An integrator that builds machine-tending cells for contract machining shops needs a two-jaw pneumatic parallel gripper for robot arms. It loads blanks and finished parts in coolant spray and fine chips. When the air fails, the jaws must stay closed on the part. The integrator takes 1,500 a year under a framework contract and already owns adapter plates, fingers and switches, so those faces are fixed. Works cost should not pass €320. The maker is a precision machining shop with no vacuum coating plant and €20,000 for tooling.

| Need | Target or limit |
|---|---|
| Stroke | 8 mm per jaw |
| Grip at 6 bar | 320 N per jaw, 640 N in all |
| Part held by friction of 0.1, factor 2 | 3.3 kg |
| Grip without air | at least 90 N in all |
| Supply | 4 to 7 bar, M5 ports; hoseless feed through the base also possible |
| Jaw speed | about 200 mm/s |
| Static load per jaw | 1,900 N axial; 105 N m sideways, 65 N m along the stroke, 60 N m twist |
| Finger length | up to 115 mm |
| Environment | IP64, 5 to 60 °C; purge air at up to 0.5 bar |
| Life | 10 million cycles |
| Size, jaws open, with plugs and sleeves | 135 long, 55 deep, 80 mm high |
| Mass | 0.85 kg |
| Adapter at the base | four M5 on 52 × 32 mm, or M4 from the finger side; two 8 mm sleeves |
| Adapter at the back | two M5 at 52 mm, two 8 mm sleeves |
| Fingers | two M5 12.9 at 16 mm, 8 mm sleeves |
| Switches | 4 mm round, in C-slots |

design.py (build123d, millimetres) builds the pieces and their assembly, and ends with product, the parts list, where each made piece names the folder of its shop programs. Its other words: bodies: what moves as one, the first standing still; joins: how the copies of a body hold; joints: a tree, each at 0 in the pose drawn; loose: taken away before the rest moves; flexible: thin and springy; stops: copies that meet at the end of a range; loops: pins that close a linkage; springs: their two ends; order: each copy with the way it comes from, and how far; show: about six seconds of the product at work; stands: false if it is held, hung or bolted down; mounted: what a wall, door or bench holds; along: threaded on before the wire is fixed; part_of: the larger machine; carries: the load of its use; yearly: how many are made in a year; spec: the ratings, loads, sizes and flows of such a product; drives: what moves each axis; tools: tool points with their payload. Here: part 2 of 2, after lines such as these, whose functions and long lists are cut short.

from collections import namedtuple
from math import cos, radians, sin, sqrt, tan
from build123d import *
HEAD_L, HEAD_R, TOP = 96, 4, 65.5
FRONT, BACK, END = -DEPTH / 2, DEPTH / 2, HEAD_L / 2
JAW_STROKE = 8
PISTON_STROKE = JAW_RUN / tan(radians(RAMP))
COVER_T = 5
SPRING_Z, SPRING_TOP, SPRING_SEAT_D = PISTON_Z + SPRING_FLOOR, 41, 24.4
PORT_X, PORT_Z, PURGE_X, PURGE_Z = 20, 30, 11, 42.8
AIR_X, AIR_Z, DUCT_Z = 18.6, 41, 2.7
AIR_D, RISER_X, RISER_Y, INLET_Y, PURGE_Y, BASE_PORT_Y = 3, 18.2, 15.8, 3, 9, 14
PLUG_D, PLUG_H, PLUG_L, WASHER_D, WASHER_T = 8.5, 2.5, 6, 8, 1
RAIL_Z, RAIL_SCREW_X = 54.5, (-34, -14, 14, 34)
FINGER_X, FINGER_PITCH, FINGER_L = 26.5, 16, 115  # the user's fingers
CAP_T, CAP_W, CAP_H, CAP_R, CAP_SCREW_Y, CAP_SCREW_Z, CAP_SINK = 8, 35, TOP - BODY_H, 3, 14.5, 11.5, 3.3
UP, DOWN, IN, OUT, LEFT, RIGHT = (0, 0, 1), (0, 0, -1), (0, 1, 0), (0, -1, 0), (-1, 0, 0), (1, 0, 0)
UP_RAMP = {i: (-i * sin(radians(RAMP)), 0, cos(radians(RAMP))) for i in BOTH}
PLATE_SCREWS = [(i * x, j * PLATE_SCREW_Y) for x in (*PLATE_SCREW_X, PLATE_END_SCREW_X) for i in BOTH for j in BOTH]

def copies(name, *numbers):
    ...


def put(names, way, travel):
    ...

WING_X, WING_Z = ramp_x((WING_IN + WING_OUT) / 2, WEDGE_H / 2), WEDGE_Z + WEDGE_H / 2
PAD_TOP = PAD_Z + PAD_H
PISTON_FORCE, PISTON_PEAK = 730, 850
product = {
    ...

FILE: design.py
    "loops": [{"type": "slot", "between": [body, "piston"], "at": [i * WING_X, 0, WING_Z], "axis": IN, "along": UP_RAMP[i]} for body, i in (("right jaw", 1), ("left jaw", -1))],
    "stops": [
        {"joint": "piston", "at": 0, "between": ["Piston-1", "Bottom cover-1"]},
        {"joint": "piston", "at": PISTON_STROKE, "between": ["Piston-1", "Housing-1"]},
    ],
    "springs": [{"copy": "Closing spring-1", "from": ["piston", [0, 0, SPRING_Z]], "to": ["housing", [0, 0, SPRING_TOP]]}],
    # Supply: air at 4 to 7 bar from the user's 5/2 valve; no electrics. The left port closes, the right one opens, the upper one purges at 0.5 bar.
    "drives": [{"joint": "piston", "by": ["Housing-1", "Piston-1"], "rated": PISTON_FORCE, "peak": PISTON_PEAK, "speed": 230, "brake": False}],
    "tools": [{"on": "Intermediate jaw-1", "at": [FINGER_X, 0, PAD_TOP], "payload_kg": 3.3}],
    # All screws go in with medium threadlocker, which also seals the duct and purge plugs and the rail screws' heads;
    # rings, rails and ramps are greased for life. Neither is listed
    "order": [
        put(["Housing-1"], UP, 0),
        {"group": "rod bush", "steps": [{"put": ["Rod bush-1"]}, put(["Rod seal-1"], DOWN, 10)]},
        put(["@rod bush"], DOWN, 50),
        put(["Duct plug-1"], OUT, 10),
        put(["Duct plug-2", "Purge plug-1"], IN, 10),
        # The sleeves are pressed in while the bare jaw lies with its underside on the anvil
        *[{"group": f"jaw {n}", "steps": [{"put": [f"Base jaw-{n}"]}, put(copies("Jaw sleeve", 2 * n - 1, 2 * n), UP, 15), put([f"Jaw seal-{n}"], way, 45)]} for n, way in ((1, RIGHT), (2, LEFT))],
        {"group": "wedge and jaws", "steps": [{"put": ["Wedge hook-1"]}, put(["@jaw 1"], [-c for c in UP_RAMP[1]], 35), put(["@jaw 2"], [-c for c in UP_RAMP[-1]], 35)]},
        put(["@wedge and jaws"], UP, 60),
        *[{"group": f"cap {n}", "steps": [{"put": [f"End cap-{n}"]}, put(copies("Cap dowel", 2 * n - 1, 2 * n), way, 10), put([f"Cap gasket-{n}"], way, 10)]} for n, way in ((1, LEFT), (2, RIGHT))],
        put(["@cap 2"], LEFT, 15),
        put(copies("Cap screw", 3, 4), LEFT, 20),
        put(copies("Guide rail", 1, 2), RIGHT, 100),  # chosen by thickness to set the jaws' play; the left cap stops them in line with their screws
        put(copies("Rail screw", 1, 2, 3, 4), OUT, 20),
        put(copies("Rail screw", 5, 6, 7, 8), IN, 20),
        put(["@cap 1"], RIGHT, 15),
        put(copies("Cap screw", 1, 2), RIGHT, 20),
        put(["Closing spring-1"], DOWN, 45),
        {"group": "piston", "steps": [{"put": ["Piston-1"]}, put(copies("Magnet", 1, 2), OUT, 8), put(["Piston seal-1"], UP, 10), put(["Guide band-1"], DOWN, 15), put(["Screw seal-1"], UP, 10)]},
        put(["@piston"], DOWN, 30),  # a press holds it against the spring whenever its screw is not tight
        put(["Piston screw-1"], DOWN, 30),
        put(copies("Riser ring", 1, 2, 3), DOWN, 10),
        {"group": "bottom cover", "steps": [{"put": ["Bottom cover-1"]}, put(["Duct plug-3"], OUT, 10), put(["Duct plug-6"], IN, 10), put(copies("Duct plug", 4, 5), DOWN, 10), put(["Cover gasket-1"], UP, 10)]},
        put(["@bottom cover"], DOWN, 15),
        put(copies("Cover screw", 1, 2, 3, 4), DOWN, 20),
        put(copies("Foot ring", 1, 2), UP, 10),
        {"group": "top plate", "steps": [{"put": ["Top plate-1"]}, put(["Top gasket-1"], DOWN, 10)]},
        put(["@top plate"], UP, 10),
        put(copies("Plate screw", *range(1, len(PLATE_SCREWS) + 1)), UP, 12),
        *[step for n in (1, 2) for step in (
            {"group": f"finger seat {n}", "steps": [{"put": [f"Intermediate jaw-{n}"]}, put([f"Sliding shim-{n}"], DOWN, 8)]},
            put([f"@finger seat {n}"], UP, 15))],
        put(copies("Jaw screw", 1, 2), UP, 18),
        put(copies("Mounting sleeve", 1, 2), IN, 10),
        put(copies("Plug washer", 1, 2, 3), OUT, 8),
        put(copies("Port plug", 1, 2, 3), OUT, 12),
        put(["Label-1"], OUT, 8),
    ],
    "show": [{"move": {"piston": to}, "seconds": seconds} for seconds in (1.5, 1, 0.5) for to in (PISTON_STROKE, 0)],
    "carries": [{"on": copies("Intermediate jaw", 1, 2), "newtons": 1900}],
    "stands": False,
    "mounted": ["Housing-1"],  # the robot's adapter plate bolts to the back, over the two sleeves
    "part_of": "industrial robot",
    "spec": {
        "size": [HEAD_L + 2 * CAP_T, None, None],
        "grams": 740,
        "ip": 64,
        "mates": [["Housing-1", "M5"], ["Base jaw-1", "M5"], ["Base jaw-2", "M5"]],
        "work": [{"drive": "piston", "by": "fluid", "out": side, "travel": JAW_STROKE, "newtons": 320, "rated": PISTON_FORCE} for side in ("right jaw", "left jaw")],
        "loads": [
            {"in": "Housing-1", "bar": 7},
            {"on": "Intermediate jaw-1", "newtons": 320, "way": RIGHT, "at": [FINGER_X, 0, PAD_TOP]},
            {"on": "Intermediate jaw-2", "newtons": 320, "way": LEFT, "at": [-FINGER_X, 0, PAD_TOP]},
            # The static moments of 65, 105 and 60 N m, each at the end of the longest finger. The finger's two M5 12.9 screws
            # clamp the intermediate jaw on the base jaw with 20 kN; its own M3 only keeps it there while no finger is on
            {"on": "Intermediate jaw-1", "newtons": round(65e3 / FINGER_L), "way": RIGHT, "at": [FINGER_X, 0, RAIL_Z + FINGER_L]},
            {"on": "Intermediate jaw-1", "newtons": round(105e3 / FINGER_L), "way": IN, "at": [FINGER_X, 0, RAIL_Z + FINGER_L]},
            {"on": "Intermediate jaw-1", "newtons": round(60e3 / FINGER_L), "way": RIGHT, "at": [FINGER_X, FINGER_L, RAIL_Z]},
        ],
        "flows": [
            {"of": "air", "bar": 6, "in": [-PORT_X, FRONT + PLUG_L, PORT_Z], "out": [-AIR_X, 0, PORT_Z], "bore": 2},
            {"of": "air", "bar": 6, "in": [PORT_X, FRONT + PLUG_L, PORT_Z], "out": [AIR_X, -INLET_Y, COVER_T], "bore": 2},
        ],
    },
}
